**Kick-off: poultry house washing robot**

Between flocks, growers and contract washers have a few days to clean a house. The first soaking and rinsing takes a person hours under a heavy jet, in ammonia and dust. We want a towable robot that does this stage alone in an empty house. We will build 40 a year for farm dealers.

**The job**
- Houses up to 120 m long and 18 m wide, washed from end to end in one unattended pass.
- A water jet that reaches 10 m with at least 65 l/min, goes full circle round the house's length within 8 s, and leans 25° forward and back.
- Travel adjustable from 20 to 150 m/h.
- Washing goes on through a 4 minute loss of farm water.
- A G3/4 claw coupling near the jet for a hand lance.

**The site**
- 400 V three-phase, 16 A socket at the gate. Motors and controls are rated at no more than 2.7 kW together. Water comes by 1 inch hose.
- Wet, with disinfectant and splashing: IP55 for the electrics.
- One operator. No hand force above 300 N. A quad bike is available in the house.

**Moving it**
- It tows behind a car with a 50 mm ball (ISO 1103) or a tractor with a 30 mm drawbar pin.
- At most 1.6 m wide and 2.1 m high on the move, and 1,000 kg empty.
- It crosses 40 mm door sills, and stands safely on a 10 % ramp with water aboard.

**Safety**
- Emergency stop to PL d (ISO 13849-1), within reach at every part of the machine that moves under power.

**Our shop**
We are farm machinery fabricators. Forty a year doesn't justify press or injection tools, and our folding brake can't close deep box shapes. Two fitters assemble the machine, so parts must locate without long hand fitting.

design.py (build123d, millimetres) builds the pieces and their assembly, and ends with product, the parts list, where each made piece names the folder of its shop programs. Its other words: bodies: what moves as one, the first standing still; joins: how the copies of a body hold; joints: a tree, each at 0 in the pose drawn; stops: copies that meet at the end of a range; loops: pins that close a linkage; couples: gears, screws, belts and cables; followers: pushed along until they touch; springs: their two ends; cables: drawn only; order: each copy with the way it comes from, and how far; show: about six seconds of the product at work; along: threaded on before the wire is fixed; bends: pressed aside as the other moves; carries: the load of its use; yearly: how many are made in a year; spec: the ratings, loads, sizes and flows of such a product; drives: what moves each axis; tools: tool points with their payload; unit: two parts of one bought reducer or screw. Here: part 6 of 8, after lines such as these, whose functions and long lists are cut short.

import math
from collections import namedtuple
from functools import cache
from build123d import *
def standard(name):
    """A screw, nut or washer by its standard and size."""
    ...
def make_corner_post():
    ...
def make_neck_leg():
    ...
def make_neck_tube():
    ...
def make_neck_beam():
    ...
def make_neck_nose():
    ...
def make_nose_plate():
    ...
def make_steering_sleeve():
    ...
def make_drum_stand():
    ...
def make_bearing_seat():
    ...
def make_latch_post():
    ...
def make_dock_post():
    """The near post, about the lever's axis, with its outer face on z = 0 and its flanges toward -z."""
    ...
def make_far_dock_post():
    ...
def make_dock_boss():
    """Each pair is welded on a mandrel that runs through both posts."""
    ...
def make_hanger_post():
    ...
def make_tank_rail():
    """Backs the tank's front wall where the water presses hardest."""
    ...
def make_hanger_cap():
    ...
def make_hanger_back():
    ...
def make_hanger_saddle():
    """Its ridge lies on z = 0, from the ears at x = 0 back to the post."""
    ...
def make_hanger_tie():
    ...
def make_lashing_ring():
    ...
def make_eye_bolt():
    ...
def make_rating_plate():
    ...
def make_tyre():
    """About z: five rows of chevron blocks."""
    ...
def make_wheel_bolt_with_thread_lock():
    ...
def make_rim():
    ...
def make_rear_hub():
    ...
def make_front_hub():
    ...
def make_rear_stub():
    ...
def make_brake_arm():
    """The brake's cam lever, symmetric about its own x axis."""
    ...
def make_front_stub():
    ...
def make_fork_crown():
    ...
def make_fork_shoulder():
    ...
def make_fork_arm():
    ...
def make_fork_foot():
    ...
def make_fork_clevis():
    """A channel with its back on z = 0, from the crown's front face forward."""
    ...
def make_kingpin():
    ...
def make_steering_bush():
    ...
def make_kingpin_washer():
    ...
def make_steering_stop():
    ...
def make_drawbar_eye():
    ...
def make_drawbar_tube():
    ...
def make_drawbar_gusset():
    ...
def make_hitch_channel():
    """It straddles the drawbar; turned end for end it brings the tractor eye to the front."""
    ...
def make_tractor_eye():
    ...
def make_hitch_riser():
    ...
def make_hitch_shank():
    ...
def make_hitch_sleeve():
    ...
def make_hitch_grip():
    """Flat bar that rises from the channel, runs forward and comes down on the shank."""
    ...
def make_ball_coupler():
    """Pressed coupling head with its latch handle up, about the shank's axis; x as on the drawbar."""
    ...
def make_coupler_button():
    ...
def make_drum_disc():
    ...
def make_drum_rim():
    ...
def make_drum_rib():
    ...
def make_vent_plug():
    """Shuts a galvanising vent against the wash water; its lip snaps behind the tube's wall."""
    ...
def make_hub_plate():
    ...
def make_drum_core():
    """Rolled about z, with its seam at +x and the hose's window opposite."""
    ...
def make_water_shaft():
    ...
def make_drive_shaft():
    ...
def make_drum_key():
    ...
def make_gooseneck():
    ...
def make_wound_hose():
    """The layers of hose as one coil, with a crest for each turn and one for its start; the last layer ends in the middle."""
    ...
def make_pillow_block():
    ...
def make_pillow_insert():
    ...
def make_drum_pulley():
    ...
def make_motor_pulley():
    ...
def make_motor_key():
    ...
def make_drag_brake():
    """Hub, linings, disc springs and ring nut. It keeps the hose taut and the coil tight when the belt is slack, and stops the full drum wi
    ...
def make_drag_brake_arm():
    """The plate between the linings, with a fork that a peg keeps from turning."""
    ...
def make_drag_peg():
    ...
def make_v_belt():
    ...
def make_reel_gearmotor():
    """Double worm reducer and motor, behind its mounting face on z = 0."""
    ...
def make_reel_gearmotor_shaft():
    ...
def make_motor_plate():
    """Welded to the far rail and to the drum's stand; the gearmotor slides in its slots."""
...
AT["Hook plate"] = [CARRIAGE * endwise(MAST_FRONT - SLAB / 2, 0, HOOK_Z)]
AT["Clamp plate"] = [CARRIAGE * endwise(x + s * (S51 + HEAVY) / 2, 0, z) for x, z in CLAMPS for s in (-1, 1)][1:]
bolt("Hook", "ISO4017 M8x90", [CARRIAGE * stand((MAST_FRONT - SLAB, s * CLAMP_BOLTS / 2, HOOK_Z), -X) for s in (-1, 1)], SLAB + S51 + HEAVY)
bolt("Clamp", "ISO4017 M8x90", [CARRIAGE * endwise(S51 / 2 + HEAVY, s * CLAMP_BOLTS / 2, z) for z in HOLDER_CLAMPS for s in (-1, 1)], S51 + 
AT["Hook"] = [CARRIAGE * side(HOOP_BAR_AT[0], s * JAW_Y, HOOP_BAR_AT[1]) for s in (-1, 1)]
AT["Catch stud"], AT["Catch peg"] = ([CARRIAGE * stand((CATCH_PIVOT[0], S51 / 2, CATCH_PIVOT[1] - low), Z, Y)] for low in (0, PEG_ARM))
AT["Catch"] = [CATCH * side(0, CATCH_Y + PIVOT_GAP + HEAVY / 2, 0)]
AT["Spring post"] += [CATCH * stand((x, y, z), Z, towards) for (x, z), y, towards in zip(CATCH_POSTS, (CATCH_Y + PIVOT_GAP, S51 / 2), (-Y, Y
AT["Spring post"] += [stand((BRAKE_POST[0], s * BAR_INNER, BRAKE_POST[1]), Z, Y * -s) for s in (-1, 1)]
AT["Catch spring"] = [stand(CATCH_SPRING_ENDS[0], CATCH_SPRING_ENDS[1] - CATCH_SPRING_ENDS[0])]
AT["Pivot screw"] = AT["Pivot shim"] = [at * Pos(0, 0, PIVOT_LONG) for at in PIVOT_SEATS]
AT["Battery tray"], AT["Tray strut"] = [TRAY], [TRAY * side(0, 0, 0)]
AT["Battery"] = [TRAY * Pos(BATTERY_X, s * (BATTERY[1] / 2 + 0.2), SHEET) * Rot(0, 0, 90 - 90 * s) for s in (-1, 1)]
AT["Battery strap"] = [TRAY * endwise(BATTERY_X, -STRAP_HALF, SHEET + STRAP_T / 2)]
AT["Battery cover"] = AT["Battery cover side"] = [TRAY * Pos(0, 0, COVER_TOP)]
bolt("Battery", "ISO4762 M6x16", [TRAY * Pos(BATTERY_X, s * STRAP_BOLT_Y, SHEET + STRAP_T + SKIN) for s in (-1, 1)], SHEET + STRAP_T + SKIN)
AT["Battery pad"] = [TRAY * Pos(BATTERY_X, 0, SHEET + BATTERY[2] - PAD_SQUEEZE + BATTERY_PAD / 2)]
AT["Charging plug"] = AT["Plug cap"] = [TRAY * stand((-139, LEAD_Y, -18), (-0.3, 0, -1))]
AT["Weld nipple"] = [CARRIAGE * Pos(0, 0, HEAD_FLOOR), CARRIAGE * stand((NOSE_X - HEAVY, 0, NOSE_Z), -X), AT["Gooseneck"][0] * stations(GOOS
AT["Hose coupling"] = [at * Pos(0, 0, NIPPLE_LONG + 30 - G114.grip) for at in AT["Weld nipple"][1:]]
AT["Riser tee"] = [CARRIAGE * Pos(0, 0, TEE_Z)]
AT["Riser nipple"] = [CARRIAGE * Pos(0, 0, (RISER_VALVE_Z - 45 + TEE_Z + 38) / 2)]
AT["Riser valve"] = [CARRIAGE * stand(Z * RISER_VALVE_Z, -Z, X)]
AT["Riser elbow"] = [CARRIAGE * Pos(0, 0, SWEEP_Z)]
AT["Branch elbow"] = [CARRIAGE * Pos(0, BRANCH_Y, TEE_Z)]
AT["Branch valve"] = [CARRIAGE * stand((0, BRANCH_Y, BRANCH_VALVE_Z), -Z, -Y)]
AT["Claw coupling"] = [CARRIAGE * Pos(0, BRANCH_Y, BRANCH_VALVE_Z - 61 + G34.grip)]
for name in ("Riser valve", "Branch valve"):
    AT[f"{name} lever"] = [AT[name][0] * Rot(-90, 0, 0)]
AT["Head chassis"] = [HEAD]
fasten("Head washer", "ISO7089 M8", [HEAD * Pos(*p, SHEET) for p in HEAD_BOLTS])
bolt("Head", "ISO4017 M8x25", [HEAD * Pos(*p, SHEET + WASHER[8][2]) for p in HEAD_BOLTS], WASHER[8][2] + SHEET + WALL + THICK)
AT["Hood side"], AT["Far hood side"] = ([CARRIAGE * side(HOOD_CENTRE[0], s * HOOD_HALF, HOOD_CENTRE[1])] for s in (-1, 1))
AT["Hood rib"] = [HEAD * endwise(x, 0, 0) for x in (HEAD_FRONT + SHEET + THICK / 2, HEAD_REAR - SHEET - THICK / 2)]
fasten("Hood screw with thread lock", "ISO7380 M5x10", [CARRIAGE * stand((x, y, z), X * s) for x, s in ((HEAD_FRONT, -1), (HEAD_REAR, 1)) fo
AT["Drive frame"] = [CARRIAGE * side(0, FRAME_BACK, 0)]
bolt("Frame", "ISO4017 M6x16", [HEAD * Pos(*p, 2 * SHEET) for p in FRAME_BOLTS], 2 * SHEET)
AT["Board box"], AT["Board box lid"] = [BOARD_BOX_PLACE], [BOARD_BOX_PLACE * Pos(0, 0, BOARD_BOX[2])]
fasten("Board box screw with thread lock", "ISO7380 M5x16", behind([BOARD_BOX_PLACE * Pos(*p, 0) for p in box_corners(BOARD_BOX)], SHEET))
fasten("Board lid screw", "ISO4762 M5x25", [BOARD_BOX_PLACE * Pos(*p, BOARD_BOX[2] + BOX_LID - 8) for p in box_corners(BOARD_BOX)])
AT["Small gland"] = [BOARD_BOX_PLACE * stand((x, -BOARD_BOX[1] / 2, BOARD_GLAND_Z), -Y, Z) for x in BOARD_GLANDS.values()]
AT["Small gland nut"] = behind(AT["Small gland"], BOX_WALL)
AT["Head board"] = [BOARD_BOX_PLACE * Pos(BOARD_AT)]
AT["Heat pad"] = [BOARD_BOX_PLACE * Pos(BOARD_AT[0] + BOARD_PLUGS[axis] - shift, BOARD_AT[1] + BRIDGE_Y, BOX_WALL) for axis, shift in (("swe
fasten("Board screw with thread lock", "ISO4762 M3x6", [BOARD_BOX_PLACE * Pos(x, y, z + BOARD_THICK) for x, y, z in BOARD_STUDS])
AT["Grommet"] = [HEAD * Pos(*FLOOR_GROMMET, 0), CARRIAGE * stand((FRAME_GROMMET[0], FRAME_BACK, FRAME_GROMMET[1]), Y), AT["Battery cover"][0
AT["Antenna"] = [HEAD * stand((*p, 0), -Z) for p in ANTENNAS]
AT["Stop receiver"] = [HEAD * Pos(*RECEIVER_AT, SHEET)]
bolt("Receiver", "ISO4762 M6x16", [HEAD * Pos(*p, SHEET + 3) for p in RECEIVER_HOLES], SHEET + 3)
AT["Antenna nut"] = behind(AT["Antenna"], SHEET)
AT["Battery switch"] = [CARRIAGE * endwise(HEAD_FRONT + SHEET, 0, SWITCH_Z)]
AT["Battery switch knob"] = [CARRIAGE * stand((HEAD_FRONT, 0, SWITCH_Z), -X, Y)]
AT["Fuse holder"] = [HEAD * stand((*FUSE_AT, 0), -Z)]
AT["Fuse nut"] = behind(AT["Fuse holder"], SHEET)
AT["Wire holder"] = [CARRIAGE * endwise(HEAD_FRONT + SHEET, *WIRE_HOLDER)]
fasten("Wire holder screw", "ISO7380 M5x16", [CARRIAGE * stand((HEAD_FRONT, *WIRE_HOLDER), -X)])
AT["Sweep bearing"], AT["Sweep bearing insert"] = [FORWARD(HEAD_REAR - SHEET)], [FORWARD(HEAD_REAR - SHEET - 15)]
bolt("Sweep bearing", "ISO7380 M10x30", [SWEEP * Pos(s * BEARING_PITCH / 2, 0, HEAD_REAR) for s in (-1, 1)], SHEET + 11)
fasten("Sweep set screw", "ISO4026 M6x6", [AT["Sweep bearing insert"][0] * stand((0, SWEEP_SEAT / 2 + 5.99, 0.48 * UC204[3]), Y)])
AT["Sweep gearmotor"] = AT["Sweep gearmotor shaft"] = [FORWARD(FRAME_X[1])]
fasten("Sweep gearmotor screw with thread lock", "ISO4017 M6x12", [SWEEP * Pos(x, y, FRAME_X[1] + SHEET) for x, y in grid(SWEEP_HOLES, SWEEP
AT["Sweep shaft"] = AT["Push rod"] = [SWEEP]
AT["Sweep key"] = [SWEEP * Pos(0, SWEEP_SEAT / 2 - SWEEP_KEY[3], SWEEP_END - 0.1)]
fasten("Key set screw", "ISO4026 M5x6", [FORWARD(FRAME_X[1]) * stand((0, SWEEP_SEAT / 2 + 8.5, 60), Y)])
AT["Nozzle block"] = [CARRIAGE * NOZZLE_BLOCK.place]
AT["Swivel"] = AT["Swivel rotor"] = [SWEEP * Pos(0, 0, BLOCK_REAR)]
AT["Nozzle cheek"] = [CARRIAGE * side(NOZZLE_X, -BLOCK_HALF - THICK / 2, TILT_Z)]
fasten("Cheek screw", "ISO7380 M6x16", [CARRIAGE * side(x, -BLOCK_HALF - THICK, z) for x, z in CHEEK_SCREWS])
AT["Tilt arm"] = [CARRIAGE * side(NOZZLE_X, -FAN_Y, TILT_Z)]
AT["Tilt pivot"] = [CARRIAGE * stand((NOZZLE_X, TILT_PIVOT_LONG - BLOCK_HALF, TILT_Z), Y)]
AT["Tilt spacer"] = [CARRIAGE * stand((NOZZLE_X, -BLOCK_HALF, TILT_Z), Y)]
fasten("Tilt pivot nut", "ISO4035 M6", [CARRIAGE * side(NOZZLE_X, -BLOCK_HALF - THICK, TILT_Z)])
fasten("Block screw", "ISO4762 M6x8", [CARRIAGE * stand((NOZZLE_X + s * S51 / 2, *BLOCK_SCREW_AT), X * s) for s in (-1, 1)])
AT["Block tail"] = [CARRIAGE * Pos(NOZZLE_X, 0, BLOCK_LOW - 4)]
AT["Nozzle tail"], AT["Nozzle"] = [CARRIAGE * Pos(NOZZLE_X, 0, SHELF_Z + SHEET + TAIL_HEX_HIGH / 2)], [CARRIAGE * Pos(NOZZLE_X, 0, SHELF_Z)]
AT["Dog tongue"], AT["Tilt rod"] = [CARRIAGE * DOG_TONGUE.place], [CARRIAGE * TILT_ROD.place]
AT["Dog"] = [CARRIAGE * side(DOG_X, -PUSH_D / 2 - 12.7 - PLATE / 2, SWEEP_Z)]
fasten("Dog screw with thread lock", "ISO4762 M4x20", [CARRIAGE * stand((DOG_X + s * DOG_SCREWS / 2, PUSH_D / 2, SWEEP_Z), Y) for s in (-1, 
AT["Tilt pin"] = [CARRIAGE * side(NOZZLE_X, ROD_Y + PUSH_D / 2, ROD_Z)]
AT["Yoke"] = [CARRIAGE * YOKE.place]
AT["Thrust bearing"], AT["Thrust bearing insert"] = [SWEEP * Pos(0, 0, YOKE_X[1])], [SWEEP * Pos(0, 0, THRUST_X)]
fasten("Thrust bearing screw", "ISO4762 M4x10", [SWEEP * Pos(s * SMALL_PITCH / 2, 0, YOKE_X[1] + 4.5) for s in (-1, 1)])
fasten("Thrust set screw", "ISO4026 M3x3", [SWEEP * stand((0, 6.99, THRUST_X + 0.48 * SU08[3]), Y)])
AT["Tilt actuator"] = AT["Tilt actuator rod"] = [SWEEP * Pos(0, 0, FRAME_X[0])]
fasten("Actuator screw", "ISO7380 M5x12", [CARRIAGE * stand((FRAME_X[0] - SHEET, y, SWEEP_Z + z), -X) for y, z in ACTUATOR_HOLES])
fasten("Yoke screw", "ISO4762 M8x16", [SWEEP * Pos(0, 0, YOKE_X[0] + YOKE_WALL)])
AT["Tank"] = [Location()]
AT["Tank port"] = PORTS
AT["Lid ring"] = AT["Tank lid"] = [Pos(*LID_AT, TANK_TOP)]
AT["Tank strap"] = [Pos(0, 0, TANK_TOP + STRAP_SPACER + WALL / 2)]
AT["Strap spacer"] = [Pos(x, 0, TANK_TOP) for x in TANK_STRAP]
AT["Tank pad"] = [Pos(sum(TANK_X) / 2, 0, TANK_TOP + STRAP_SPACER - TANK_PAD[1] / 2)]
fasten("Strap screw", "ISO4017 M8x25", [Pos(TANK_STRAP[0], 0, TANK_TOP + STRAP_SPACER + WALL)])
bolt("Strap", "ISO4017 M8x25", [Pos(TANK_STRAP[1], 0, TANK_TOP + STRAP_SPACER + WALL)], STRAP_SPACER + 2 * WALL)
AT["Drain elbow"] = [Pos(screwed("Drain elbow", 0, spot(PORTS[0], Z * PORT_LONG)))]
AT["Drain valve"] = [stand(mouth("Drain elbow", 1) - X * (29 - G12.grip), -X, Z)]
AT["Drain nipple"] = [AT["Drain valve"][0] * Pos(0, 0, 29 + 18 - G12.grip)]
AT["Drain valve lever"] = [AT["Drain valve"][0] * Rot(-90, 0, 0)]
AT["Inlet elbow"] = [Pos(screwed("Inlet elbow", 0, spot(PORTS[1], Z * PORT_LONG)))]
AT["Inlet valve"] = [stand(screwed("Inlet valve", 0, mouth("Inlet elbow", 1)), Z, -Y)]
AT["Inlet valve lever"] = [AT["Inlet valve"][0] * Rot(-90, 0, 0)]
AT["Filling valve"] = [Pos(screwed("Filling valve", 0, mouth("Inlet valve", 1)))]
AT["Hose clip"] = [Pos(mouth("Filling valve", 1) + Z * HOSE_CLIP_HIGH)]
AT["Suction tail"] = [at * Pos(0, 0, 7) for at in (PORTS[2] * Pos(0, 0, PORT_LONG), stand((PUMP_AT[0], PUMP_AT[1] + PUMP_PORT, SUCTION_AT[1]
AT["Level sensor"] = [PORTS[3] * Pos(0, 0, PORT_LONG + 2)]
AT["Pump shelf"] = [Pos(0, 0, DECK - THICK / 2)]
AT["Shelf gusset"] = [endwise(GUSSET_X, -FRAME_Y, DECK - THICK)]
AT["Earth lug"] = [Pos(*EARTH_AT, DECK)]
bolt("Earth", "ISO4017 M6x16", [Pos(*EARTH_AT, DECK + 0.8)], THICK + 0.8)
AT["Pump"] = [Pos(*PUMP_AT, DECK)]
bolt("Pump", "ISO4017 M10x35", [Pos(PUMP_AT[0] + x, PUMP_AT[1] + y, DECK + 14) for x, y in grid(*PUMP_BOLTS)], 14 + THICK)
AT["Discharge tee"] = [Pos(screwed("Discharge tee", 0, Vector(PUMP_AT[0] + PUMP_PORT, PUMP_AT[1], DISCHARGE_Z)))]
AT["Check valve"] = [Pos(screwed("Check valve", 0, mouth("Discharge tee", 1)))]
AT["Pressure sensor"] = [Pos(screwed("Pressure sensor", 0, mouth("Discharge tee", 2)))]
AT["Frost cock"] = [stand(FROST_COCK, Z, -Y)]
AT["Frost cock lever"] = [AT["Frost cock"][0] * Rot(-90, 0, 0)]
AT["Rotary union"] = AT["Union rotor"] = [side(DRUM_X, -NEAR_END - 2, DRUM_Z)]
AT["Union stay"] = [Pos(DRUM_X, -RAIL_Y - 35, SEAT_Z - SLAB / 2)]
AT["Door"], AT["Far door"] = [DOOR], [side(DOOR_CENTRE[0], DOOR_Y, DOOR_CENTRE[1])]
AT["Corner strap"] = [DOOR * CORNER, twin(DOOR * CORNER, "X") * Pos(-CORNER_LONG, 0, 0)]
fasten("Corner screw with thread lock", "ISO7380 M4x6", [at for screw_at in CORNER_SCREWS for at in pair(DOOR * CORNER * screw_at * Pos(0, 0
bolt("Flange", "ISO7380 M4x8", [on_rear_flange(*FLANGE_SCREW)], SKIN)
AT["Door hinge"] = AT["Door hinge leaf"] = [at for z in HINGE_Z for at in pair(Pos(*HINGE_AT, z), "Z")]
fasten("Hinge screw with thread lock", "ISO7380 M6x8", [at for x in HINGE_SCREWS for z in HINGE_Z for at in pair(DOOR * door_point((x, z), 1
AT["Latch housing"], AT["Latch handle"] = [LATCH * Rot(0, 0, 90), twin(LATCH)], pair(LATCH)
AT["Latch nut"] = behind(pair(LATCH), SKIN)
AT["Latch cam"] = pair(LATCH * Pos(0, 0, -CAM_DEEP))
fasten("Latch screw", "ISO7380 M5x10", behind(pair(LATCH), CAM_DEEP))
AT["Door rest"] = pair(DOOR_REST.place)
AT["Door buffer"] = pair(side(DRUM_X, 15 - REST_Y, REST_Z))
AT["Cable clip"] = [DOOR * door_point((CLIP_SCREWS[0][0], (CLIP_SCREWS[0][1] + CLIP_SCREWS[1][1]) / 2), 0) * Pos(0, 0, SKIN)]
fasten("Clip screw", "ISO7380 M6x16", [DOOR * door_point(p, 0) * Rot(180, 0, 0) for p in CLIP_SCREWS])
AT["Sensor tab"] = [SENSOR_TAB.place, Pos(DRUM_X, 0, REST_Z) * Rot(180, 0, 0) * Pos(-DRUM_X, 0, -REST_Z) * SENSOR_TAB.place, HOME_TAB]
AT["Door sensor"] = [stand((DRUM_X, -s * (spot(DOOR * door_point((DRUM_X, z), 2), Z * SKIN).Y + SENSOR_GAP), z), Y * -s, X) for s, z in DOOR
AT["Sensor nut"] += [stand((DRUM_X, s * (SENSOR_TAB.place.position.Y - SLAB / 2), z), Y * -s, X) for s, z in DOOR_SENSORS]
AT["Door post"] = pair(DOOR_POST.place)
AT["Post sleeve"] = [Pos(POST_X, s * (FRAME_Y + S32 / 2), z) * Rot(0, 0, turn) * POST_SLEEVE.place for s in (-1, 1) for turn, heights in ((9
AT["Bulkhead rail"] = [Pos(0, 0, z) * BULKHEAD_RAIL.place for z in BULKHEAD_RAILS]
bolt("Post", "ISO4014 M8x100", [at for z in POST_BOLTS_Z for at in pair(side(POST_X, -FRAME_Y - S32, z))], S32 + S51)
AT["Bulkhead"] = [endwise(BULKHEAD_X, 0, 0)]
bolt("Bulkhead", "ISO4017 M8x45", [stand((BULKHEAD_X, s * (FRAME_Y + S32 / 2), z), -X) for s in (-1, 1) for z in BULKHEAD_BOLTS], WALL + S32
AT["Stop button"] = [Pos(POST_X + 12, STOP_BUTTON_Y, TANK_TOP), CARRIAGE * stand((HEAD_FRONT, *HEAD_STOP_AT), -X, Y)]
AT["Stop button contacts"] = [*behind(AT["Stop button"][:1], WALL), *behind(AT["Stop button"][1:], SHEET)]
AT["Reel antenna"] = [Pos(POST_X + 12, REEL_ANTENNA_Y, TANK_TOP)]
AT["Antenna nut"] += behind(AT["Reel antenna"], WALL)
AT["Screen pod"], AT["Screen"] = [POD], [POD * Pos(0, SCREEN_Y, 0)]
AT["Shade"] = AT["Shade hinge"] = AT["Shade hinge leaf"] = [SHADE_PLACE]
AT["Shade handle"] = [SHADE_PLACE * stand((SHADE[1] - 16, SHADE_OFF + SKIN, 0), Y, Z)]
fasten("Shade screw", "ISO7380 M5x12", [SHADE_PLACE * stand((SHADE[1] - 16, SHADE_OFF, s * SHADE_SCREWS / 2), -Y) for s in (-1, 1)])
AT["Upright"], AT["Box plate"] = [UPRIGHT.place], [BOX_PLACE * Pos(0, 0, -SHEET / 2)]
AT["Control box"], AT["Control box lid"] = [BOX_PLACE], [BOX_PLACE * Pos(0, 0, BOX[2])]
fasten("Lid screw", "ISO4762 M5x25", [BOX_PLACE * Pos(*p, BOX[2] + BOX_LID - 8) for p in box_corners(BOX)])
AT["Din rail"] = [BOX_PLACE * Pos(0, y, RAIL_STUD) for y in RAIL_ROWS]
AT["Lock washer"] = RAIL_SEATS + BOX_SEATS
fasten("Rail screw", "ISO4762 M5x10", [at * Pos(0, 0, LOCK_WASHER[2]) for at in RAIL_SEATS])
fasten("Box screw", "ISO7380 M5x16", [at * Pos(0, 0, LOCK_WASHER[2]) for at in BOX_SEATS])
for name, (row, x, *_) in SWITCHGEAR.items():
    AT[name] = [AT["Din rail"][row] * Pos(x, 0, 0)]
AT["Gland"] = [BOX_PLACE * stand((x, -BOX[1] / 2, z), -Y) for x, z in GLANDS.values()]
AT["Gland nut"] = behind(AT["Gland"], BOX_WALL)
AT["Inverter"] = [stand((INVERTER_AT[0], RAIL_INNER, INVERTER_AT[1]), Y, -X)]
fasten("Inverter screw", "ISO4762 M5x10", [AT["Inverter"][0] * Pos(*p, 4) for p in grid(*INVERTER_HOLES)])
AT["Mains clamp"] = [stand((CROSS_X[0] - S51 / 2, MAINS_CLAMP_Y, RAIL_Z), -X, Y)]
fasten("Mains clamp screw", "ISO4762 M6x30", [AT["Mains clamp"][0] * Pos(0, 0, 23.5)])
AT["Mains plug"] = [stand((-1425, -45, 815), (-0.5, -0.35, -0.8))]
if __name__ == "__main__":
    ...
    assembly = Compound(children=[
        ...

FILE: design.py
        *[at * piece for piece in [make_corner_post()] for at in AT["Corner post"]],  # Corner post
        *[at * piece for piece in [make_neck_leg()] for at in AT["Neck leg"]],  # Neck leg
        *[at * piece for piece in [make_neck_tube()] for at in AT["Neck tube"]],  # Neck tube
        *[at * piece for piece in [make_neck_beam()] for at in AT["Neck beam"]],  # Neck beam
        *[at * piece for piece in [make_neck_nose()] for at in AT["Neck nose"]],  # Neck nose
        *[at * piece for piece in [make_nose_plate()] for at in AT["Nose plate"]],  # Nose plate
        *[at * piece for piece in [make_steering_sleeve()] for at in AT["Steering sleeve"]],  # Steering sleeve
        *[at * piece for piece in [make_drum_stand()] for at in AT["Drum stand"]],  # Drum stand
        *[at * piece for piece in [make_bearing_seat()] for at in AT["Bearing seat"]],  # Bearing seat
        *[at * piece for piece in [make_latch_post()] for at in AT["Latch post"]],  # Latch post
        *[at * piece for piece in [make_dock_post()] for at in AT["Dock post"]],  # Dock post
        *[at * piece for piece in [make_far_dock_post()] for at in AT["Far dock post"]],  # Far dock post
        *[at * piece for piece in [make_dock_boss()] for at in AT["Dock boss"]],  # Dock boss
        *[at * piece for piece in [make_hanger_post()] for at in AT["Hanger post"]],  # Hanger post
        *[at * piece for piece in [make_tank_rail()] for at in AT["Tank rail"]],  # Tank rail
        *[at * piece for piece in [make_hanger_cap()] for at in AT["Hanger cap"]],  # Hanger cap
        *[at * piece for piece in [make_hanger_back()] for at in AT["Hanger back"]],  # Hanger back
        *[at * piece for piece in [make_hanger_saddle()] for at in AT["Hanger saddle"]],  # Hanger saddle
        *[at * piece for piece in [make_hanger_tie()] for at in AT["Hanger tie"]],  # Hanger tie
        *[at * piece for piece in [make_lashing_ring()] for at in AT["Lashing ring"]],  # Lashing ring
        *[at * piece for piece in [make_eye_bolt()] for at in AT["Eye bolt"]],  # Eye bolt
        *[at * piece for piece in [make_rating_plate()] for at in AT["Rating plate"]],  # Rating plate
        *[at * piece for piece in [standard(SCREWS["Rating screw"])] for at in AT["Rating screw"]],  # Rating screw
        *[at * piece for piece in [make_tyre()] for at in AT["Tyre"]],  # Tyre
        *[at * piece for piece in [make_rim()] for at in AT["Rim"]],  # Rim
        *[at * piece for piece in [make_rear_hub()] for at in AT["Rear hub"]],  # Rear hub
        *[at * piece for piece in [make_rear_stub()] for at in AT["Rear stub"]],  # Rear stub
        *[at * piece for piece in [make_front_hub()] for at in AT["Front hub"]],  # Front hub
        *[at * piece for piece in [make_front_stub()] for at in AT["Front stub"]],  # Front stub
        *[at * piece for piece in [make_brake_arm()] for at in AT["Brake arm"]],  # Brake arm
        *[at * piece for piece in [make_wheel_bolt_with_thread_lock()] for at in AT["Wheel bolt with thread lock"]],  # Wheel bolt with thread lock
        *[at * piece for piece in [standard(SCREWS["Stub washer"])] for at in AT["Stub washer"]],  # Stub washer
        *[at * piece for piece in [standard(SCREWS["Stub screw with thread lock"])] for at in AT["Stub screw with thread lock"]],  # Stub screw with thread lock
        *[at * piece for piece in [make_fork_crown()] for at in AT["Fork crown"]],  # Fork crown
        *[at * piece for piece in [make_fork_shoulder()] for at in AT["Fork shoulder"]],  # Fork shoulder
        *[at * piece for piece in [make_fork_arm()] for at in AT["Fork arm"]],  # Fork arm
        *[at * piece for piece in [make_fork_foot()] for at in AT["Fork foot"]],  # Fork foot
        *[at * piece for piece in [make_steering_stop()] for at in AT["Steering stop"]],  # Steering stop
        *[at * piece for piece in [make_fork_clevis()] for at in AT["Fork clevis"]],  # Fork clevis
        *[at * piece for piece in [make_kingpin()] for at in AT["Kingpin"]],  # Kingpin
        *[at * piece for piece in [make_steering_bush()] for at in AT["Steering bush"]],  # Steering bush
        *[at * piece for piece in [make_kingpin_washer()] for at in AT["Kingpin washer"]],  # Kingpin washer
        *[at * piece for piece in [standard(SCREWS["Kingpin screw with thread lock"])] for at in AT["Kingpin screw with thread lock"]],  # Kingpin screw with thread lock
        *[at * piece for piece in [standard(SCREWS["Drawbar bolt"])] for at in AT["Drawbar bolt"]],  # Drawbar bolt
        *[at * piece for piece in [make_drawbar_eye()] for at in AT["Drawbar eye"]],  # Drawbar eye
        *[at * piece for piece in [make_drawbar_tube()] for at in AT["Drawbar tube"]],  # Drawbar tube
        *[at * piece for piece in [make_hitch_riser()] for at in AT["Hitch riser"]],  # Hitch riser
        *[at * piece for piece in [make_hitch_shank()] for at in AT["Hitch shank"]],  # Hitch shank
        *[at * piece for piece in [make_drawbar_gusset()] for at in AT["Drawbar gusset"]],  # Drawbar gusset
        *[at * piece for piece in [make_hitch_channel()] for at in AT["Hitch channel"]],  # Hitch channel
        *[at * piece for piece in [make_tractor_eye()] for at in AT["Tractor eye"]],  # Tractor eye
        *[at * piece for piece in [make_hitch_grip()] for at in AT["Hitch grip"]],  # Hitch grip
        *[at * piece for piece in [make_hitch_sleeve()] for at in AT["Hitch sleeve"]],  # Hitch sleeve
        *[at * piece for piece in [make_ball_coupler()] for at in AT["Ball coupler"]],  # Ball coupler
        *[at * piece for piece in [make_coupler_button()] for at in AT["Coupler button"]],  # Coupler button
        *[at * piece for piece in [standard(SCREWS["Hitch bolt"])] for at in AT["Hitch bolt"]],  # Hitch bolt
        *[at * piece for piece in [standard(SCREWS["Coupler bolt"])] for at in AT["Coupler bolt"]],  # Coupler bolt
        *[at * piece for piece in [make_drum_disc()] for at in AT["Drum disc"]],  # Drum disc
        *[at * piece for piece in [make_drum_rim()] for at in AT["Drum rim"]],  # Drum rim
        *[at * piece for piece in [make_hub_plate()] for at in AT["Hub plate"]],  # Hub plate
        *[at * piece for piece in [make_drum_rib()] for at in AT["Drum rib"]],  # Drum rib
        *[at * piece for piece in [make_drum_core()] for at in AT["Drum core"]],  # Drum core
        *[at * piece for piece in [make_water_shaft()] for at in AT["Water shaft"]],  # Water shaft
        *[at * piece for piece in [make_drive_shaft()] for at in AT["Drive shaft"]],  # Drive shaft
        *[at * piece for piece in [make_gooseneck()] for at in AT["Gooseneck"]],  # Gooseneck
        *[at * piece for piece in [make_wound_hose()] for at in AT["Wound hose"]],  # Wound hose
        *[at * piece for piece in [make_drum_key()] for at in AT["Drum key"]],  # Drum key
        *[at * piece for piece in [make_drag_brake()] for at in AT["Drag brake"]],  # Drag brake
        *[at * piece for piece in [make_drag_brake_arm()] for at in AT["Drag brake arm"]],  # Drag brake arm
        *[at * piece for piece in [make_drag_peg()] for at in AT["Drag peg"]],  # Drag peg
        *[at * piece for piece in [standard(SCREWS["Drag set screw"])] for at in AT["Drag set screw"]],  # Drag set screw
        *[at * piece for piece in [make_vent_plug()] for at in AT["Vent plug"]],  # Vent plug
        *[at * piece for piece in [make_pillow_block()] for at in AT["Pillow block"]],  # Pillow block
        *[at * piece for piece in [make_pillow_insert()] for at in AT["Pillow insert"]],  # Pillow insert
        *[at * piece for piece in [standard(SCREWS["Pillow set screw"])] for at in AT["Pillow set screw"]],  # Pillow set screw
        *[at * piece for piece in [standard(SCREWS["Pillow bolt"])] for at in AT["Pillow bolt"]],  # Pillow bolt
        *[at * piece for piece in [standard(SCREWS["Pillow washer"])] for at in AT["Pillow washer"]],  # Pillow washer
        *[at * piece for piece in [make_drum_pulley()] for at in AT["Drum pulley"]],  # Drum pulley
        *[at * piece for piece in [make_v_belt()] for at in AT["V belt"]],  # V belt
        *[at * piece for piece in [make_reel_gearmotor()] for at in AT["Reel gearmotor"]],  # Reel gearmotor
        *[at * piece for piece in [make_reel_gearmotor_shaft()] for at in AT["Reel gearmotor shaft"]],  # Reel gearmotor shaft
        *[at * piece for piece in [make_motor_pulley()] for at in AT["Motor pulley"]],  # Motor pulley
        *[at * piece for piece in [make_motor_key()] for at in AT["Motor key"]],  # Motor key
        *[at * piece for piece in [standard(SCREWS["Pulley set screw"])] for at in AT["Pulley set screw"]],  # Pulley set screw
        *[at * piece for piece in [make_motor_plate()] for at in AT["Motor plate"]],  # Motor plate
        *[at * piece for piece in [standard(SCREWS["Gearmotor washer"])] for at in AT["Gearmotor washer"]],  # Gearmotor washer
        *[at * piece for piece in [standard(SCREWS["Gearmotor screw"])] for at in AT["Gearmotor screw"]],  # Gearmotor screw
        *[at * piece for piece in [make_idler_stud()] for at in AT["Idler stud"]],  # Idler stud
        *[at * piece for piece in [make_idler_arm()] for at in AT["Idler arm"]],  # Idler arm
        *[at * piece for piece in [make_idler()] for at in AT["Idler"]],  # Idler
        *[at * piece for piece in [make_idler_axle()] for at in AT["Idler axle"]],  # Idler axle
        *[at * piece for piece in [make_idler_spring()] for at in AT["Idler spring"]],  # Idler spring
        *[at * piece for piece in [make_spring_post()] for at in AT["Spring post"]],  # Spring post
        *[at * piece for piece in [make_cable_stop()] for at in AT["Cable stop"]],  # Cable stop
        *[at * piece for piece in [make_release_lever()] for at in AT["Release lever"]],  # Release lever
        *[at * piece for piece in [make_release_handle()] for at in AT["Release handle"]],  # Release handle
        *[at * piece for piece in [make_release_stop()] for at in AT["Release stop"]],  # Release stop
        *[at * piece for piece in [make_release_lug()] for at in AT["Release lug"]],  # Release lug
        *[at * piece for piece in [make_index_plunger()] for at in AT["Index plunger"]],  # Index plunger
        *[at * piece for piece in [make_index_pin()] for at in AT["Index pin"]],  # Index pin
        *[at * piece for piece in [make_belt_guard()] for at in AT["Belt guard"]],  # Belt guard
        *[at * piece for piece in [make_guard_lug()] for at in AT["Guard lug"]],  # Guard lug
        *[at * piece for piece in [make_guard_spacer()] for at in AT["Guard spacer"]],  # Guard spacer
        *[at * piece for piece in [standard(SCREWS["Belt guard bolt"])] for at in AT["Belt guard bolt"]],  # Belt guard bolt
        *[at * piece for piece in [make_drum_sensor()] for at in AT["Drum sensor"]],  # Drum sensor
        *[at * piece for piece in [make_sensor_nut()] for at in AT["Sensor nut"]],  # Sensor nut
        *[at * piece for piece in [make_dock_bush()] for at in AT["Dock bush"]],  # Dock bush
        *[at * piece for piece in [standard(SCREWS["Bush set screw with thread lock"])] for at in AT["Bush set screw with thread lock"]],  # Bush set screw with thread lock
        *[at * piece for piece in [make_spindle()] for at in AT["Spindle"]],  # Spindle
        *[at * piece for piece in [make_drum_sprocket()] for at in AT["Drum sprocket"]],  # Drum sprocket
        *[at * piece for piece in [make_spindle_sprocket()] for at in AT["Spindle sprocket"]],  # Spindle sprocket
        *[at * piece for piece in [make_chain()] for at in AT["Chain"]],  # Chain
        *[at * piece for piece in [standard(SCREWS["Sprocket set screw"])] for at in AT["Sprocket set screw"]],  # Sprocket set screw
        *[at * piece for piece in [make_chain_guard()] for at in AT["Chain guard"]],  # Chain guard
        *[at * piece for piece in [make_guard_back()] for at in AT["Guard back"]],  # Guard back
        *[at * piece for piece in [make_guard_stud()] for at in AT["Guard stud"]],  # Guard stud
        *[at * piece for piece in [standard(SCREWS["Guard screw with thread lock"])] for at in AT["Guard screw with thread lock"]],  # Guard screw with thread lock
        *[at * piece for piece in [make_guide_bar()] for at in AT["Guide bar"]],  # Guide bar
        *[at * piece for piece in [standard(SCREWS["Guide bar washer"])] for at in AT["Guide bar washer"]],  # Guide bar washer
        *[at * piece for piece in [standard(SCREWS["Guide bar bolt with thread lock"])] for at in AT["Guide bar bolt with thread lock"]],  # Guide bar bolt with thread lock
        *[at * piece for piece in [make_guide_block()] for at in AT["Guide block"]],  # Guide block
        *[at * piece for piece in [make_follower()] for at in AT["Follower"]],  # Follower
        *[at * piece for piece in [make_guide_cheek()] for at in AT["Guide cheek"]],  # Guide cheek
        *[at * piece for piece in [make_far_guide_cheek()] for at in AT["Far guide cheek"]],  # Far guide cheek
        *[at * piece for piece in [make_guide_roller()] for at in AT["Guide roller"]],  # Guide roller
        *[at * piece for piece in [make_roller_sleeve()] for at in AT["Roller sleeve"]],  # Roller sleeve
        *[at * piece for piece in [standard(SCREWS["Guide bolt"])] for at in AT["Guide bolt"]],  # Guide bolt
        *[at * piece for piece in [make_hoop_leg()] for at in AT["Hoop leg"]],  # Hoop leg
        *[at * piece for piece in [make_hoop_leg_plate()] for at in AT["Hoop leg plate"]],  # Hoop leg plate
        *[at * piece for piece in [make_hoop_shoulder()] for at in AT["Hoop shoulder"]],  # Hoop shoulder
        *[at * piece for piece in [make_hoop_foot()] for at in AT["Hoop foot"]],  # Hoop foot
        *[at * piece for piece in [make_claw_tip()] for at in AT["Claw tip"]],  # Claw tip
        *[at * piece for piece in [make_claw_brace()] for at in AT["Claw brace"]],  # Claw brace
        *[at * piece for piece in [make_hoop_bar()] for at in AT["Hoop bar"]],  # Hoop bar
        *[at * piece for piece in [make_hoop_journal()] for at in AT["Hoop journal"]],  # Hoop journal
        *[at * piece for piece in [make_hoop_tie()] for at in AT["Hoop tie"]],  # Hoop tie
        *[at * piece for piece in [make_claw()] for at in AT["Claw"]],  # Claw
        *[at * piece for piece in [make_hoop_lug()] for at in AT["Hoop lug"]],  # Hoop lug
        *[at * piece for piece in [make_mast_funnel()] for at in AT["Mast funnel"]],  # Mast funnel
        *[at * piece for piece in [make_home_sensor()] for at in AT["Home sensor"]],  # Home sensor
        *[at * piece for piece in [make_hoop_spacer()] for at in AT["Hoop spacer"]],  # Hoop spacer
        *[at * piece for piece in [standard(SCREWS["Hoop pivot bolt"])] for at in AT["Hoop pivot bolt"]],  # Hoop pivot bolt
        *[at * piece for piece in [standard(SCREWS["Hoop foot screw with thread lock"])] for at in AT["Hoop foot screw with thread lock"]],  # Hoop foot screw with thread lock
        *[at * piece for piece in [make_brake_bar()] for at in AT["Brake bar"]],  # Brake bar
        *[at * piece for piece in [make_foot_pin()] for at in AT["Foot pin"]],  # Foot pin
        *[at * piece for piece in [make_foot_pin_shim()] for at in AT["Foot pin shim"]],  # Foot pin shim
        *[at * piece for piece in [make_brake_pin()] for at in AT["Brake pin"]],  # Brake pin
        *[at * piece for piece in [make_brake_spring()] for at in AT["Brake spring"]],  # Brake spring
        *[at * piece for piece in [make_lever()] for at in AT["Lever"]],  # Lever
        *[at * piece for piece in [make_lever_plug()] for at in AT["Lever plug"]],  # Lever plug
        *[at * piece for piece in [make_lever_hub()] for at in AT["Lever hub"]],  # Lever hub
        *[at * piece for piece in [make_lever_shaft()] for at in AT["Lever shaft"]],  # Lever shaft
        *[at * piece for piece in [make_lever_peg()] for at in AT["Lever peg"]],  # Lever peg
        *[at * piece for piece in [make_buffer_block()] for at in AT["Buffer block"]],  # Buffer block
        *[at * piece for piece in [make_hoop_buffer()] for at in AT["Hoop buffer"]],  # Hoop buffer
        *[at * piece for piece in [make_crank()] for at in AT["Crank"]],  # Crank
        *[at * piece for piece in [make_crank_hub()] for at in AT["Crank hub"]],  # Crank hub
        *[at * piece for piece in [make_crank_pin()] for at in AT["Crank pin"]],  # Crank pin
        *[at * piece for piece in [make_thrust_washer()] for at in AT["Thrust washer"]],  # Thrust washer
        *[at * piece for piece in [make_lock_ring()] for at in AT["Lock ring"]],  # Lock ring
        *[at * piece for piece in [make_lock_tab()] for at in AT["Lock tab"]],  # Lock tab
        *[at * piece for piece in [make_stand_stud()] for at in AT["Stand stud"]],  # Stand stud

        *[at * piece for piece in [make_hoop_stud()] for at in AT["Hoop stud"]],  # Hoop stud
        *[at * piece for piece in [make_damper()] for at in AT["Damper"]],  # Damper
        *[at * piece for piece in [make_damper_rod()] for at in AT["Damper rod"]],  # Damper rod
        *[at * piece for piece in [make_lift_link()] for at in AT["Lift link"]],  # Lift link
        *[at * piece for piece in [make_pawl_peg()] for at in AT["Pawl peg"]],  # Pawl peg
        *[at * piece for piece in [make_pawl()] for at in AT["Pawl"]],  # Pawl
        *[at * piece for piece in [make_lift_roller()] for at in AT["Lift roller"]],  # Lift roller
        *[at * piece for piece in [make_roller_screw()] for at in AT["Roller screw"]],  # Roller screw
        *[at * piece for piece in [make_shaft_collar()] for at in AT["Shaft collar"]],  # Shaft collar
        *[at * piece for piece in [standard(SCREWS["Collar set screw"])] for at in AT["Collar set screw"]],  # Collar set screw
        *[at * piece for piece in [make_riser()] for at in AT["Riser"]],  # Riser
        *[at * piece for piece in [make_diagonal()] for at in AT["Diagonal"]],  # Diagonal
        *[at * piece for piece in [make_diagonal_peg()] for at in AT["Diagonal peg"]],  # Diagonal peg
        *[at * piece for piece in [make_mast()] for at in AT["Mast"]],  # Mast
        *[at * piece for piece in [make_mast_tie()] for at in AT["Mast tie"]],  # Mast tie
        *[at * piece for piece in [make_holder()] for at in AT["Holder"]],  # Holder
        *[at * piece for piece in [make_holder_bar()] for at in AT["Holder bar"]],  # Holder bar
        *[at * piece for piece in [make_carriage_leg()] for at in AT["Carriage leg"]],  # Carriage leg
        *[at * piece for piece in [make_leg_brace()] for at in AT["Leg brace"]],  # Leg brace
        *[at * piece for piece in [make_riser_foot()] for at in AT["Riser foot"]],  # Riser foot
        *[at * piece for piece in [make_riser_cap()] for at in AT["Riser cap"]],  # Riser cap
        *[at * piece for piece in [make_mast_plate()] for at in AT["Mast plate"]],  # Mast plate
        *[at * piece for piece in [make_mast_gusset()] for at in AT["Mast gusset"]],  # Mast gusset
        *[at * piece for piece in [make_skid_plate()] for at in AT["Skid plate"]],  # Skid plate
        *[at * piece for piece in [make_skid_bar()] for at in AT["Skid bar"]],  # Skid bar
        *[at * piece for piece in [make_runner()] for at in AT["Runner"]],  # Runner
        *[at * piece for piece in [make_runner_shoe()] for at in AT["Runner shoe"]],  # Runner shoe
        *[at * piece for piece in [standard(SCREWS["Shoe bolt"])] for at in AT["Shoe bolt"]],  # Shoe bolt
        *[at * piece for piece in [make_leg_plate()] for at in AT["Leg plate"]],  # Leg plate
        *[at * piece for piece in [make_axle_pin()] for at in AT["Axle pin"]],  # Axle pin
        *[at * piece for piece in [make_carriage_tyre()] for at in AT["Carriage tyre"]],  # Carriage tyre
        *[at * piece for piece in [make_carriage_rim()] for at in AT["Carriage rim"]],  # Carriage rim
        *[at * piece for piece in [make_axle_washer()] for at in AT["Axle washer"]],  # Axle washer
        *[at * piece for piece in [standard(SCREWS["Axle screw with thread lock"])] for at in AT["Axle screw with thread lock"]],  # Axle screw with thread lock
        *[at * piece for piece in [make_clamp_plate()] for at in AT["Clamp plate"]],  # Clamp plate
        *[at * piece for piece in [standard(SCREWS["Clamp bolt"])] for at in AT["Clamp bolt"]],  # Clamp bolt
        *[at * piece for piece in [make_hook()] for at in AT["Hook"]],  # Hook
        *[at * piece for piece in [make_hook_plate()] for at in AT["Hook plate"]],  # Hook plate
        *[at * piece for piece in [standard(SCREWS["Hook bolt"])] for at in AT["Hook bolt"]],  # Hook bolt
        *[at * piece for piece in [make_catch_stud()] for at in AT["Catch stud"]],  # Catch stud
        *[at * piece for piece in [make_catch_peg()] for at in AT["Catch peg"]],  # Catch peg
        *[at * piece for piece in [make_catch()] for at in AT["Catch"]],  # Catch
        *[at * piece for piece in [make_catch_spring()] for at in AT["Catch spring"]],  # Catch spring
        *[at * piece for piece in [make_pivot_screw()] for at in AT["Pivot screw"]],  # Pivot screw
        *[at * piece for piece in [make_pivot_shim()] for at in AT["Pivot shim"]],  # Pivot shim
        *[at * piece for piece in [make_battery_tray()] for at in AT["Battery tray"]],  # Battery tray
        *[at * piece for piece in [make_tray_strut()] for at in AT["Tray strut"]],  # Tray strut
        *[at * piece for piece in [make_battery()] for at in AT["Battery"]],  # Battery
        *[at * piece for piece in [make_battery_strap()] for at in AT["Battery strap"]],  # Battery strap
        *[at * piece for piece in [make_battery_cover()] for at in AT["Battery cover"]],  # Battery cover
        *[at * piece for piece in [make_battery_cover_side()] for at in AT["Battery cover side"]],  # Battery cover side
        *[at * piece for piece in [standard(SCREWS["Battery bolt"])] for at in AT["Battery bolt"]],  # Battery bolt
        *[at * piece for piece in [make_battery_pad()] for at in AT["Battery pad"]],  # Battery pad
        *[at * piece for piece in [make_charging_plug()] for at in AT["Charging plug"]],  # Charging plug
        *[at * piece for piece in [make_plug_cap()] for at in AT["Plug cap"]],  # Plug cap
        *[at * piece for piece in [make_weld_nipple()] for at in AT["Weld nipple"]],  # Weld nipple
        *[at * piece for piece in [make_hose_coupling()] for at in AT["Hose coupling"]],  # Hose coupling
        *[at * piece for piece in [make_riser_tee()] for at in AT["Riser tee"]],  # Riser tee
        *[at * piece for piece in [make_riser_nipple()] for at in AT["Riser nipple"]],  # Riser nipple
        *[at * piece for piece in [make_riser_valve()] for at in AT["Riser valve"]],  # Riser valve
        *[at * piece for piece in [make_riser_elbow()] for at in AT["Riser elbow"]],  # Riser elbow
        *[at * piece for piece in [make_branch_elbow()] for at in AT["Branch elbow"]],  # Branch elbow
        *[at * piece for piece in [make_branch_valve()] for at in AT["Branch valve"]],  # Branch valve
        *[at * piece for piece in [make_claw_coupling()] for at in AT["Claw coupling"]],  # Claw coupling
        *[at * piece for piece in [make_riser_valve_lever()] for at in AT["Riser valve lever"]],  # Riser valve lever
        *[at * piece for piece in [make_branch_valve_lever()] for at in AT["Branch valve lever"]],  # Branch valve lever
        *[at * piece for piece in [make_head_chassis()] for at in AT["Head chassis"]],  # Head chassis
        *[at * piece for piece in [make_head_shim()] for at in AT["Head shim"]],  # Head shim
        *[at * piece for piece in [standard(SCREWS["Head washer"])] for at in AT["Head washer"]],  # Head washer
        *[at * piece for piece in [standard(SCREWS["Head bolt"])] for at in AT["Head bolt"]],  # Head bolt
        *[at * piece for piece in [make_hood_side()] for at in AT["Hood side"]],  # Hood side
        *[at * piece for piece in [make_far_hood_side()] for at in AT["Far hood side"]],  # Far hood side
        *[at * piece for piece in [make_hood_rib()] for at in AT["Hood rib"]],  # Hood rib
        *[at * piece for piece in [standard(SCREWS["Hood screw with thread lock"])] for at in AT["Hood screw with thread lock"]],  # Hood screw with thread lock
        *[at * piece for piece in [make_drive_frame()] for at in AT["Drive frame"]],  # Drive frame
        *[at * piece for piece in [standard(SCREWS["Frame bolt"])] for at in AT["Frame bolt"]],  # Frame bolt
        *[at * piece for piece in [make_board_box()] for at in AT["Board box"]],  # Board box
        *[at * piece for piece in [make_board_box_lid()] for at in AT["Board box lid"]],  # Board box lid
        *[at * piece for piece in [standard(SCREWS["Board box screw with thread lock"])] for at in AT["Board box screw with thread lock"]],  # Board box screw with thread lock
        *[at * piece for piece in [standard(SCREWS["Board lid screw"])] for at in AT["Board lid screw"]],  # Board lid screw
        *[at * piece for piece in [make_small_gland()] for at in AT["Small gland"]],  # Small gland
        *[at * piece for piece in [make_small_gland_nut()] for at in AT["Small gland nut"]],  # Small gland nut
        *[at * piece for piece in [make_head_board()] for at in AT["Head board"]],  # Head board
        *[at * piece for piece in [make_heat_pad()] for at in AT["Heat pad"]],  # Heat pad
        *[at * piece for piece in [standard(SCREWS["Board screw with thread lock"])] for at in AT["Board screw with thread lock"]],  # Board screw with thread lock
        *[at * piece for piece in [make_grommet()] for at in AT["Grommet"]],  # Grommet
        *[at * piece for piece in [make_antenna()] for at in AT["Antenna"]],  # Antenna
        *[at * piece for piece in [make_antenna_nut()] for at in AT["Antenna nut"]],  # Antenna nut
        *[at * piece for piece in [make_stop_receiver()] for at in AT["Stop receiver"]],  # Stop receiver
        *[at * piece for piece in [standard(SCREWS["Receiver bolt"])] for at in AT["Receiver bolt"]],  # Receiver bolt
        *[at * piece for piece in [make_reel_antenna()] for at in AT["Reel antenna"]],  # Reel antenna
        *[at * piece for piece in [make_battery_switch()] for at in AT["Battery switch"]],  # Battery switch
        *[at * piece for piece in [make_battery_switch_knob()] for at in AT["Battery switch knob"]],  # Battery switch knob
        *[at * piece for piece in [make_fuse_holder()] for at in AT["Fuse holder"]],  # Fuse holder
        *[at * piece for piece in [make_fuse_nut()] for at in AT["Fuse nut"]],  # Fuse nut
        *[at * piece for piece in [make_wire_holder()] for at in AT["Wire holder"]],  # Wire holder
        *[at * piece for piece in [standard(SCREWS["Wire holder screw"])] for at in AT["Wire holder screw"]],  # Wire holder screw
        *[at * piece for piece in [make_sweep_bearing()] for at in AT["Sweep bearing"]],  # Sweep bearing
        *[at * piece for piece in [make_sweep_bearing_insert()] for at in AT["Sweep bearing insert"]],  # Sweep bearing insert
        *[at * piece for piece in [standard(SCREWS["Sweep bearing bolt"])] for at in AT["Sweep bearing bolt"]],  # Sweep bearing bolt
        *[at * piece for piece in [standard(SCREWS["Sweep set screw"])] for at in AT["Sweep set screw"]],  # Sweep set screw
        *[at * piece for piece in [make_sweep_gearmotor()] for at in AT["Sweep gearmotor"]],  # Sweep gearmotor
        *[at * piece for piece in [make_sweep_gearmotor_shaft()] for at in AT["Sweep gearmotor shaft"]],  # Sweep gearmotor shaft
        *[at * piece for piece in [standard(SCREWS["Sweep gearmotor screw with thread lock"])] for at in AT["Sweep gearmotor screw with thread lock"]],  # Sweep gearmotor screw with thread lock
        *[at * piece for piece in [make_sweep_shaft()] for at in AT["Sweep shaft"]],  # Sweep shaft
        *[at * piece for piece in [make_push_rod()] for at in AT["Push rod"]],  # Push rod
        *[at * piece for piece in [make_sweep_key()] for at in AT["Sweep key"]],  # Sweep key
        *[at * piece for piece in [standard(SCREWS["Key set screw"])] for at in AT["Key set screw"]],  # Key set screw
        *[at * piece for piece in [make_nozzle_block()] for at in AT["Nozzle block"]],  # Nozzle block
        *[at * piece for piece in [make_swivel()] for at in AT["Swivel"]],  # Swivel
        *[at * piece for piece in [make_swivel_rotor()] for at in AT["Swivel rotor"]],  # Swivel rotor
        *[at * piece for piece in [make_nozzle_cheek()] for at in AT["Nozzle cheek"]],  # Nozzle cheek
        *[at * piece for piece in [standard(SCREWS["Cheek screw"])] for at in AT["Cheek screw"]],  # Cheek screw
        *[at * piece for piece in [make_tilt_arm()] for at in AT["Tilt arm"]],  # Tilt arm
        *[at * piece for piece in [make_tilt_pivot()] for at in AT["Tilt pivot"]],  # Tilt pivot
        *[at * piece for piece in [make_tilt_spacer()] for at in AT["Tilt spacer"]],  # Tilt spacer
        *[at * piece for piece in [standard(SCREWS["Tilt pivot nut"])] for at in AT["Tilt pivot nut"]],  # Tilt pivot nut
        *[at * piece for piece in [standard(SCREWS["Block screw"])] for at in AT["Block screw"]],  # Block screw
        *[at * piece for piece in [make_block_tail()] for at in AT["Block tail"]],  # Block tail
        *[at * piece for piece in [make_nozzle_tail()] for at in AT["Nozzle tail"]],  # Nozzle tail
        *[at * piece for piece in [make_nozzle()] for at in AT["Nozzle"]],  # Nozzle
        *[at * piece for piece in [make_dog_tongue()] for at in AT["Dog tongue"]],  # Dog tongue
        *[at * piece for piece in [make_tilt_rod()] for at in AT["Tilt rod"]],  # Tilt rod
        *[at * piece for piece in [make_dog()] for at in AT["Dog"]],  # Dog
        *[at * piece for piece in [standard(SCREWS["Dog screw with thread lock"])] for at in AT["Dog screw with thread lock"]],  # Dog screw with thread lock
        *[at * piece for piece in [make_tilt_pin()] for at in AT["Tilt pin"]],  # Tilt pin
        *[at * piece for piece in [make_yoke()] for at in AT["Yoke"]],  # Yoke
        *[at * piece for piece in [make_thrust_bearing()] for at in AT["Thrust bearing"]],  # Thrust bearing
        *[at * piece for piece in [make_thrust_bearing_insert()] for at in AT["Thrust bearing insert"]],  # Thrust bearing insert
        *[at * piece for piece in [standard(SCREWS["Thrust bearing screw"])] for at in AT["Thrust bearing screw"]],  # Thrust bearing screw
        *[at * piece for piece in [standard(SCREWS["Thrust set screw"])] for at in AT["Thrust set screw"]],  # Thrust set screw
        *[at * piece for piece in [make_tilt_actuator()] for at in AT["Tilt actuator"]],  # Tilt actuator
        *[at * piece for piece in [make_tilt_actuator_rod()] for at in AT["Tilt actuator rod"]],  # Tilt actuator rod
        *[at * piece for piece in [standard(SCREWS["Actuator screw"])] for at in AT["Actuator screw"]],  # Actuator screw
        *[at * piece for piece in [standard(SCREWS["Yoke screw"])] for at in AT["Yoke screw"]],  # Yoke screw
        *[at * piece for piece in [make_tank()] for at in AT["Tank"]],  # Tank
        *[at * piece for piece in [make_tank_port()] for at in AT["Tank port"]],  # Tank port
        *[at * piece for piece in [make_lid_ring()] for at in AT["Lid ring"]],  # Lid ring
        *[at * piece for piece in [make_tank_lid()] for at in AT["Tank lid"]],  # Tank lid
        *[at * piece for piece in [make_tank_strap()] for at in AT["Tank strap"]],  # Tank strap
        *[at * piece for piece in [make_strap_spacer()] for at in AT["Strap spacer"]],  # Strap spacer
        *[at * piece for piece in [make_tank_pad()] for at in AT["Tank pad"]],  # Tank pad
        *[at * piece for piece in [standard(SCREWS["Strap screw"])] for at in AT["Strap screw"]],  # Strap screw
        *[at * piece for piece in [standard(SCREWS["Strap bolt"])] for at in AT["Strap bolt"]],  # Strap bolt
        *[at * piece for piece in [make_drain_elbow()] for at in AT["Drain elbow"]],  # Drain elbow
        *[at * piece for piece in [make_drain_valve()] for at in AT["Drain valve"]],  # Drain valve
        *[at * piece for piece in [make_drain_nipple()] for at in AT["Drain nipple"]],  # Drain nipple
        *[at * piece for piece in [make_drain_valve_lever()] for at in AT["Drain valve lever"]],  # Drain valve lever
        *[at * piece for piece in [make_inlet_elbow()] for at in AT["Inlet elbow"]],  # Inlet elbow
        *[at * piece for piece in [make_inlet_valve()] for at in AT["Inlet valve"]],  # Inlet valve
        *[at * piece for piece in [make_inlet_valve_lever()] for at in AT["Inlet valve lever"]],  # Inlet valve lever
        *[at * piece for piece in [make_filling_valve()] for at in AT["Filling valve"]],  # Filling valve
        *[at * piece for piece in [make_hose_clip()] for at in AT["Hose clip"]],  # Hose clip
        *[at * piece for piece in [make_suction_tail()] for at in AT["Suction tail"]],  # Suction tail
        *[at * piece for piece in [make_level_sensor()] for at in AT["Level sensor"]],  # Level sensor
        *[at * piece for piece in [make_pump_shelf()] for at in AT["Pump shelf"]],  # Pump shelf
        *[at * piece for piece in [make_shelf_gusset()] for at in AT["Shelf gusset"]],  # Shelf gusset
        *[at * piece for piece in [make_earth_lug()] for at in AT["Earth lug"]],  # Earth lug
        *[at * piece for piece in [standard(SCREWS["Earth bolt"])] for at in AT["Earth bolt"]],  # Earth bolt
        *[at * piece for piece in [make_pump()] for at in AT["Pump"]],  # Pump
        *[at * piece for piece in [standard(SCREWS["Pump bolt"])] for at in AT["Pump bolt"]],  # Pump bolt
        *[at * piece for piece in [make_discharge_tee()] for at in AT["Discharge tee"]],  # Discharge tee
        *[at * piece for piece in [make_check_valve()] for at in AT["Check valve"]],  # Check valve
        *[at * piece for piece in [make_pressure_sensor()] for at in AT["Pressure sensor"]],  # Pressure sensor
        *[at * piece for piece in [make_frost_cock()] for at in AT["Frost cock"]],  # Frost cock
        *[at * piece for piece in [make_frost_cock_lever()] for at in AT["Frost cock lever"]],  # Frost cock lever
        *[at * piece for piece in [make_rotary_union()] for at in AT["Rotary union"]],  # Rotary union
        *[at * piece for piece in [make_union_rotor()] for at in AT["Union rotor"]],  # Union rotor
        *[at * piece for piece in [make_union_stay()] for at in AT["Union stay"]],  # Union stay
        *[at * piece for piece in [make_door()] for at in AT["Door"]],  # Door
        *[at * piece for piece in [make_far_door()] for at in AT["Far door"]],  # Far door
        *[at * piece for piece in [make_corner_strap()] for at in AT["Corner strap"]],  # Corner strap
        *[at * piece for piece in [standard(SCREWS["Corner screw with thread lock"])] for at in AT["Corner screw with thread lock"]],  # Corner screw with thread lock
        *[at * piece for piece in [make_door_hinge()] for at in AT["Door hinge"]],  # Door hinge
        *[at * piece for piece in [make_door_hinge_leaf()] for at in AT["Door hinge leaf"]],  # Door hinge leaf
        *[at * piece for piece in [standard(SCREWS["Hinge screw with thread lock"])] for at in AT["Hinge screw with thread lock"]],  # Hinge screw with thread lock
        *[at * piece for piece in [make_latch_housing()] for at in AT["Latch housing"]],  # Latch housing
        *[at * piece for piece in [standard(SCREWS["Flange bolt"])] for at in AT["Flange bolt"]],  # Flange bolt
        *[at * piece for piece in [make_latch_handle()] for at in AT["Latch handle"]],  # Latch handle
        *[at * piece for piece in [make_latch_nut()] for at in AT["Latch nut"]],  # Latch nut
        *[at * piece for piece in [make_latch_cam()] for at in AT["Latch cam"]],  # Latch cam
        *[at * piece for piece in [standard(SCREWS["Latch screw"])] for at in AT["Latch screw"]],  # Latch screw
        *[at * piece for piece in [make_door_rest()] for at in AT["Door rest"]],  # Door rest
        *[at * piece for piece in [make_door_buffer()] for at in AT["Door buffer"]],  # Door buffer
        *[at * piece for piece in [make_cable_clip()] for at in AT["Cable clip"]],  # Cable clip
        *[at * piece for piece in [standard(SCREWS["Clip screw"])] for at in AT["Clip screw"]],  # Clip screw
        *[at * piece for piece in [standard(SCREWS["Nut M4"])] for at in AT["Nut M4"]],  # Nut M4
        *[at * piece for piece in [standard(SCREWS["Nut M6"])] for at in AT["Nut M6"]],  # Nut M6
        *[at * piece for piece in [standard(SCREWS["Nut M8"])] for at in AT["Nut M8"]],  # Nut M8
        *[at * piece for piece in [standard(SCREWS["Nut M10"])] for at in AT["Nut M10"]],  # Nut M10
        *[at * piece for piece in [standard(SCREWS["Nut M12"])] for at in AT["Nut M12"]],  # Nut M12
        *[at * piece for piece in [standard(SCREWS["Nut M16"])] for at in AT["Nut M16"]],  # Nut M16
        *[at * piece for piece in [make_sensor_tab()] for at in AT["Sensor tab"]],  # Sensor tab
        *[at * piece for piece in [make_door_sensor()] for at in AT["Door sensor"]],  # Door sensor
        *[at * piece for piece in [make_door_post()] for at in AT["Door post"]],  # Door post
        *[at * piece for piece in [make_post_sleeve()] for at in AT["Post sleeve"]],  # Post sleeve
        *[at * piece for piece in [make_bulkhead_rail()] for at in AT["Bulkhead rail"]],  # Bulkhead rail
        *[at * piece for piece in [standard(SCREWS["Post bolt"])] for at in AT["Post bolt"]],  # Post bolt
        *[at * piece for piece in [make_bulkhead()] for at in AT["Bulkhead"]],  # Bulkhead
        *[at * piece for piece in [standard(SCREWS["Bulkhead bolt"])] for at in AT["Bulkhead bolt"]],  # Bulkhead bolt
        *[at * piece for piece in [make_stop_button()] for at in AT["Stop button"]],  # Stop button
        *[at * piece for piece in [make_stop_button_contacts()] for at in AT["Stop button contacts"]],  # Stop button contacts
        *[at * piece for piece in [make_screen_pod()] for at in AT["Screen pod"]],  # Screen pod
        *[at * piece for piece in [make_screen()] for at in AT["Screen"]],  # Screen
        *[at * piece for piece in [make_shade()] for at in AT["Shade"]],  # Shade
        *[at * piece for piece in [make_shade_hinge()] for at in AT["Shade hinge"]],  # Shade hinge
        *[at * piece for piece in [make_shade_hinge_leaf()] for at in AT["Shade hinge leaf"]],  # Shade hinge leaf
        *[at * piece for piece in [make_shade_handle()] for at in AT["Shade handle"]],  # Shade handle
        *[at * piece for piece in [standard(SCREWS["Shade screw"])] for at in AT["Shade screw"]],  # Shade screw
        *[at * piece for piece in [make_upright()] for at in AT["Upright"]],  # Upright
        *[at * piece for piece in [make_box_plate()] for at in AT["Box plate"]],  # Box plate
        *[at * piece for piece in [make_control_box()] for at in AT["Control box"]],  # Control box
        *[at * piece for piece in [make_control_box_lid()] for at in AT["Control box lid"]],  # Control box lid
        *[at * piece for piece in [standard(SCREWS["Lid screw"])] for at in AT["Lid screw"]],  # Lid screw
        *[at * piece for piece in [make_din_rail()] for at in AT["Din rail"]],  # Din rail
        *[at * piece for piece in [make_lock_washer()] for at in AT["Lock washer"]],  # Lock washer
        *[at * piece for piece in [standard(SCREWS["Rail screw"])] for at in AT["Rail screw"]],  # Rail screw
        *[at * piece for piece in [standard(SCREWS["Box screw"])] for at in AT["Box screw"]],  # Box screw
        *[at * piece for piece in [make_breaker()] for at in AT["Breaker"]],  # Breaker
        *[at * piece for piece in [make_pump_contactor()] for at in AT["Pump contactor"]],  # Pump contactor
        *[at * piece for piece in [make_reel_contactor()] for at in AT["Reel contactor"]],  # Reel contactor
        *[at * piece for piece in [make_inverter()] for at in AT["Inverter"]],  # Inverter
        *[at * piece for piece in [standard(SCREWS["Inverter screw"])] for at in AT["Inverter screw"]],  # Inverter screw
        *[at * piece for piece in [make_power_supply()] for at in AT["Power supply"]],  # Power supply
        *[at * piece for piece in [make_terminal_block()] for at in AT["Terminal block"]],  # Terminal block
        *[at * piece for piece in [make_safety_relay()] for at in AT["Safety relay"]],  # Safety relay
        *[at * piece for piece in [make_controller()] for at in AT["Controller"]],  # Controller
        *[at * piece for piece in [make_radio_modem()] for at in AT["Radio modem"]],  # Radio modem
        *[at * piece for piece in [make_gland()] for at in AT["Gland"]],  # Gland
        *[at * piece for piece in [make_gland_nut()] for at in AT["Gland nut"]],  # Gland nut
        *[at * piece for piece in [make_mains_clamp()] for at in AT["Mains clamp"]],  # Mains clamp
        *[at * piece for piece in [standard(SCREWS["Mains clamp screw"])] for at in AT["Mains clamp screw"]],  # Mains clamp screw
        *[at * piece for piece in [make_mains_plug()] for at in AT["Mains plug"]],  # Mains plug
    ])


# ---------------------------------------------------------------- product


def names(text):
    return [name.strip() for name in text.split(",")]


def copies(text):
    """The copies in a list of pieces; a name without a number stands for all of its copies."""
    return [copy for name in names(text) for copy in ([f"{name}-{k + 1}" for k in range(len(AT[name]))] if name in AT else NUTS.get(name, [name]))]


def place(copy):
    name, number = copy.rsplit("-", 1)
    return AT[name][int(number) - 1]


def xyz(vector):
    return [round(v, 7) for v in Vector(vector)]


# Weldments, which are galvanised as one; bearing seats, pins, bores, keyways and threads are masked, and keep their machined sizes
CHASSIS = """Side rail, Cross member, Axle tube, Dropper, Rear member, Corner post, Neck leg, Neck tube, Neck beam, Neck nose, Nose plate, Steering sleeve, Drum stand,
    Bearing seat, Latch post, Dock post, Far dock post, Dock boss, Hanger post, Hanger cap, Hanger back, Hanger saddle, Hanger tie, Motor plate, Idler stud, Cable stop,
    Release stop, Guard stud, Lever peg, Pump shelf, Shelf gusset, Union stay, Door rest, Upright, Box plate, Guard lug, Guard back, Sensor tab-1, Sensor tab-2, Spring post-2, Release lug, Drag peg, Lock tab, Buffer block, Stand stud, Tank rail"""
FORK_FRAME = "Fork crown, Fork shoulder, Fork arm, Fork foot, Fork clevis, Kingpin, Steering stop"
DRAWBAR_FRAME, HITCH = "Drawbar tube, Drawbar eye, Drawbar gusset, Hitch sleeve-1, Hitch sleeve-2", "Hitch channel, Tractor eye, Hitch riser, Hitch shank, Hitch grip, Hitch sleeve-3, Hitch sleeve-4"
DRUM_FRAME = "Drum core, Drum disc, Hub plate, Drum rib, Drum rim, Water shaft, Drive shaft, Gooseneck"
HOOP_FRAME = "Hoop leg, Hoop leg plate, Hoop shoulder, Hoop bar, Hoop journal, Hoop tie, Claw, Claw tip, Claw brace, Hoop lug, Mast funnel, Sensor tab-3, Hoop stud"
CARRIAGE_FRAME = """Riser, Riser foot, Riser cap, Diagonal, Diagonal peg, Mast, Mast plate, Mast gusset, Mast tie, Skid plate, Skid bar, Runner, Carriage leg, Leg brace, Leg plate, Axle pin, Catch stud, Catch peg,
    Battery tray, Tray strut, Spring post-4"""
SMALL_WELDMENTS = "Release lever, Release handle, Lever, Lever hub, Crank, Crank hub, Lever shaft, Lift link, Pawl peg, Hook, Hook plate, Clamp plate, Holder, Holder bar, Idler arm, Catch, Brake bar, Door post, Post sleeve, Bulkhead rail"
WELDED = ", ".join((CHASSIS, FORK_FRAME, DRAWBAR_FRAME, HITCH, DRUM_FRAME, HOOP_FRAME, CARRIAGE_FRAME, SMALL_WELDMENTS))
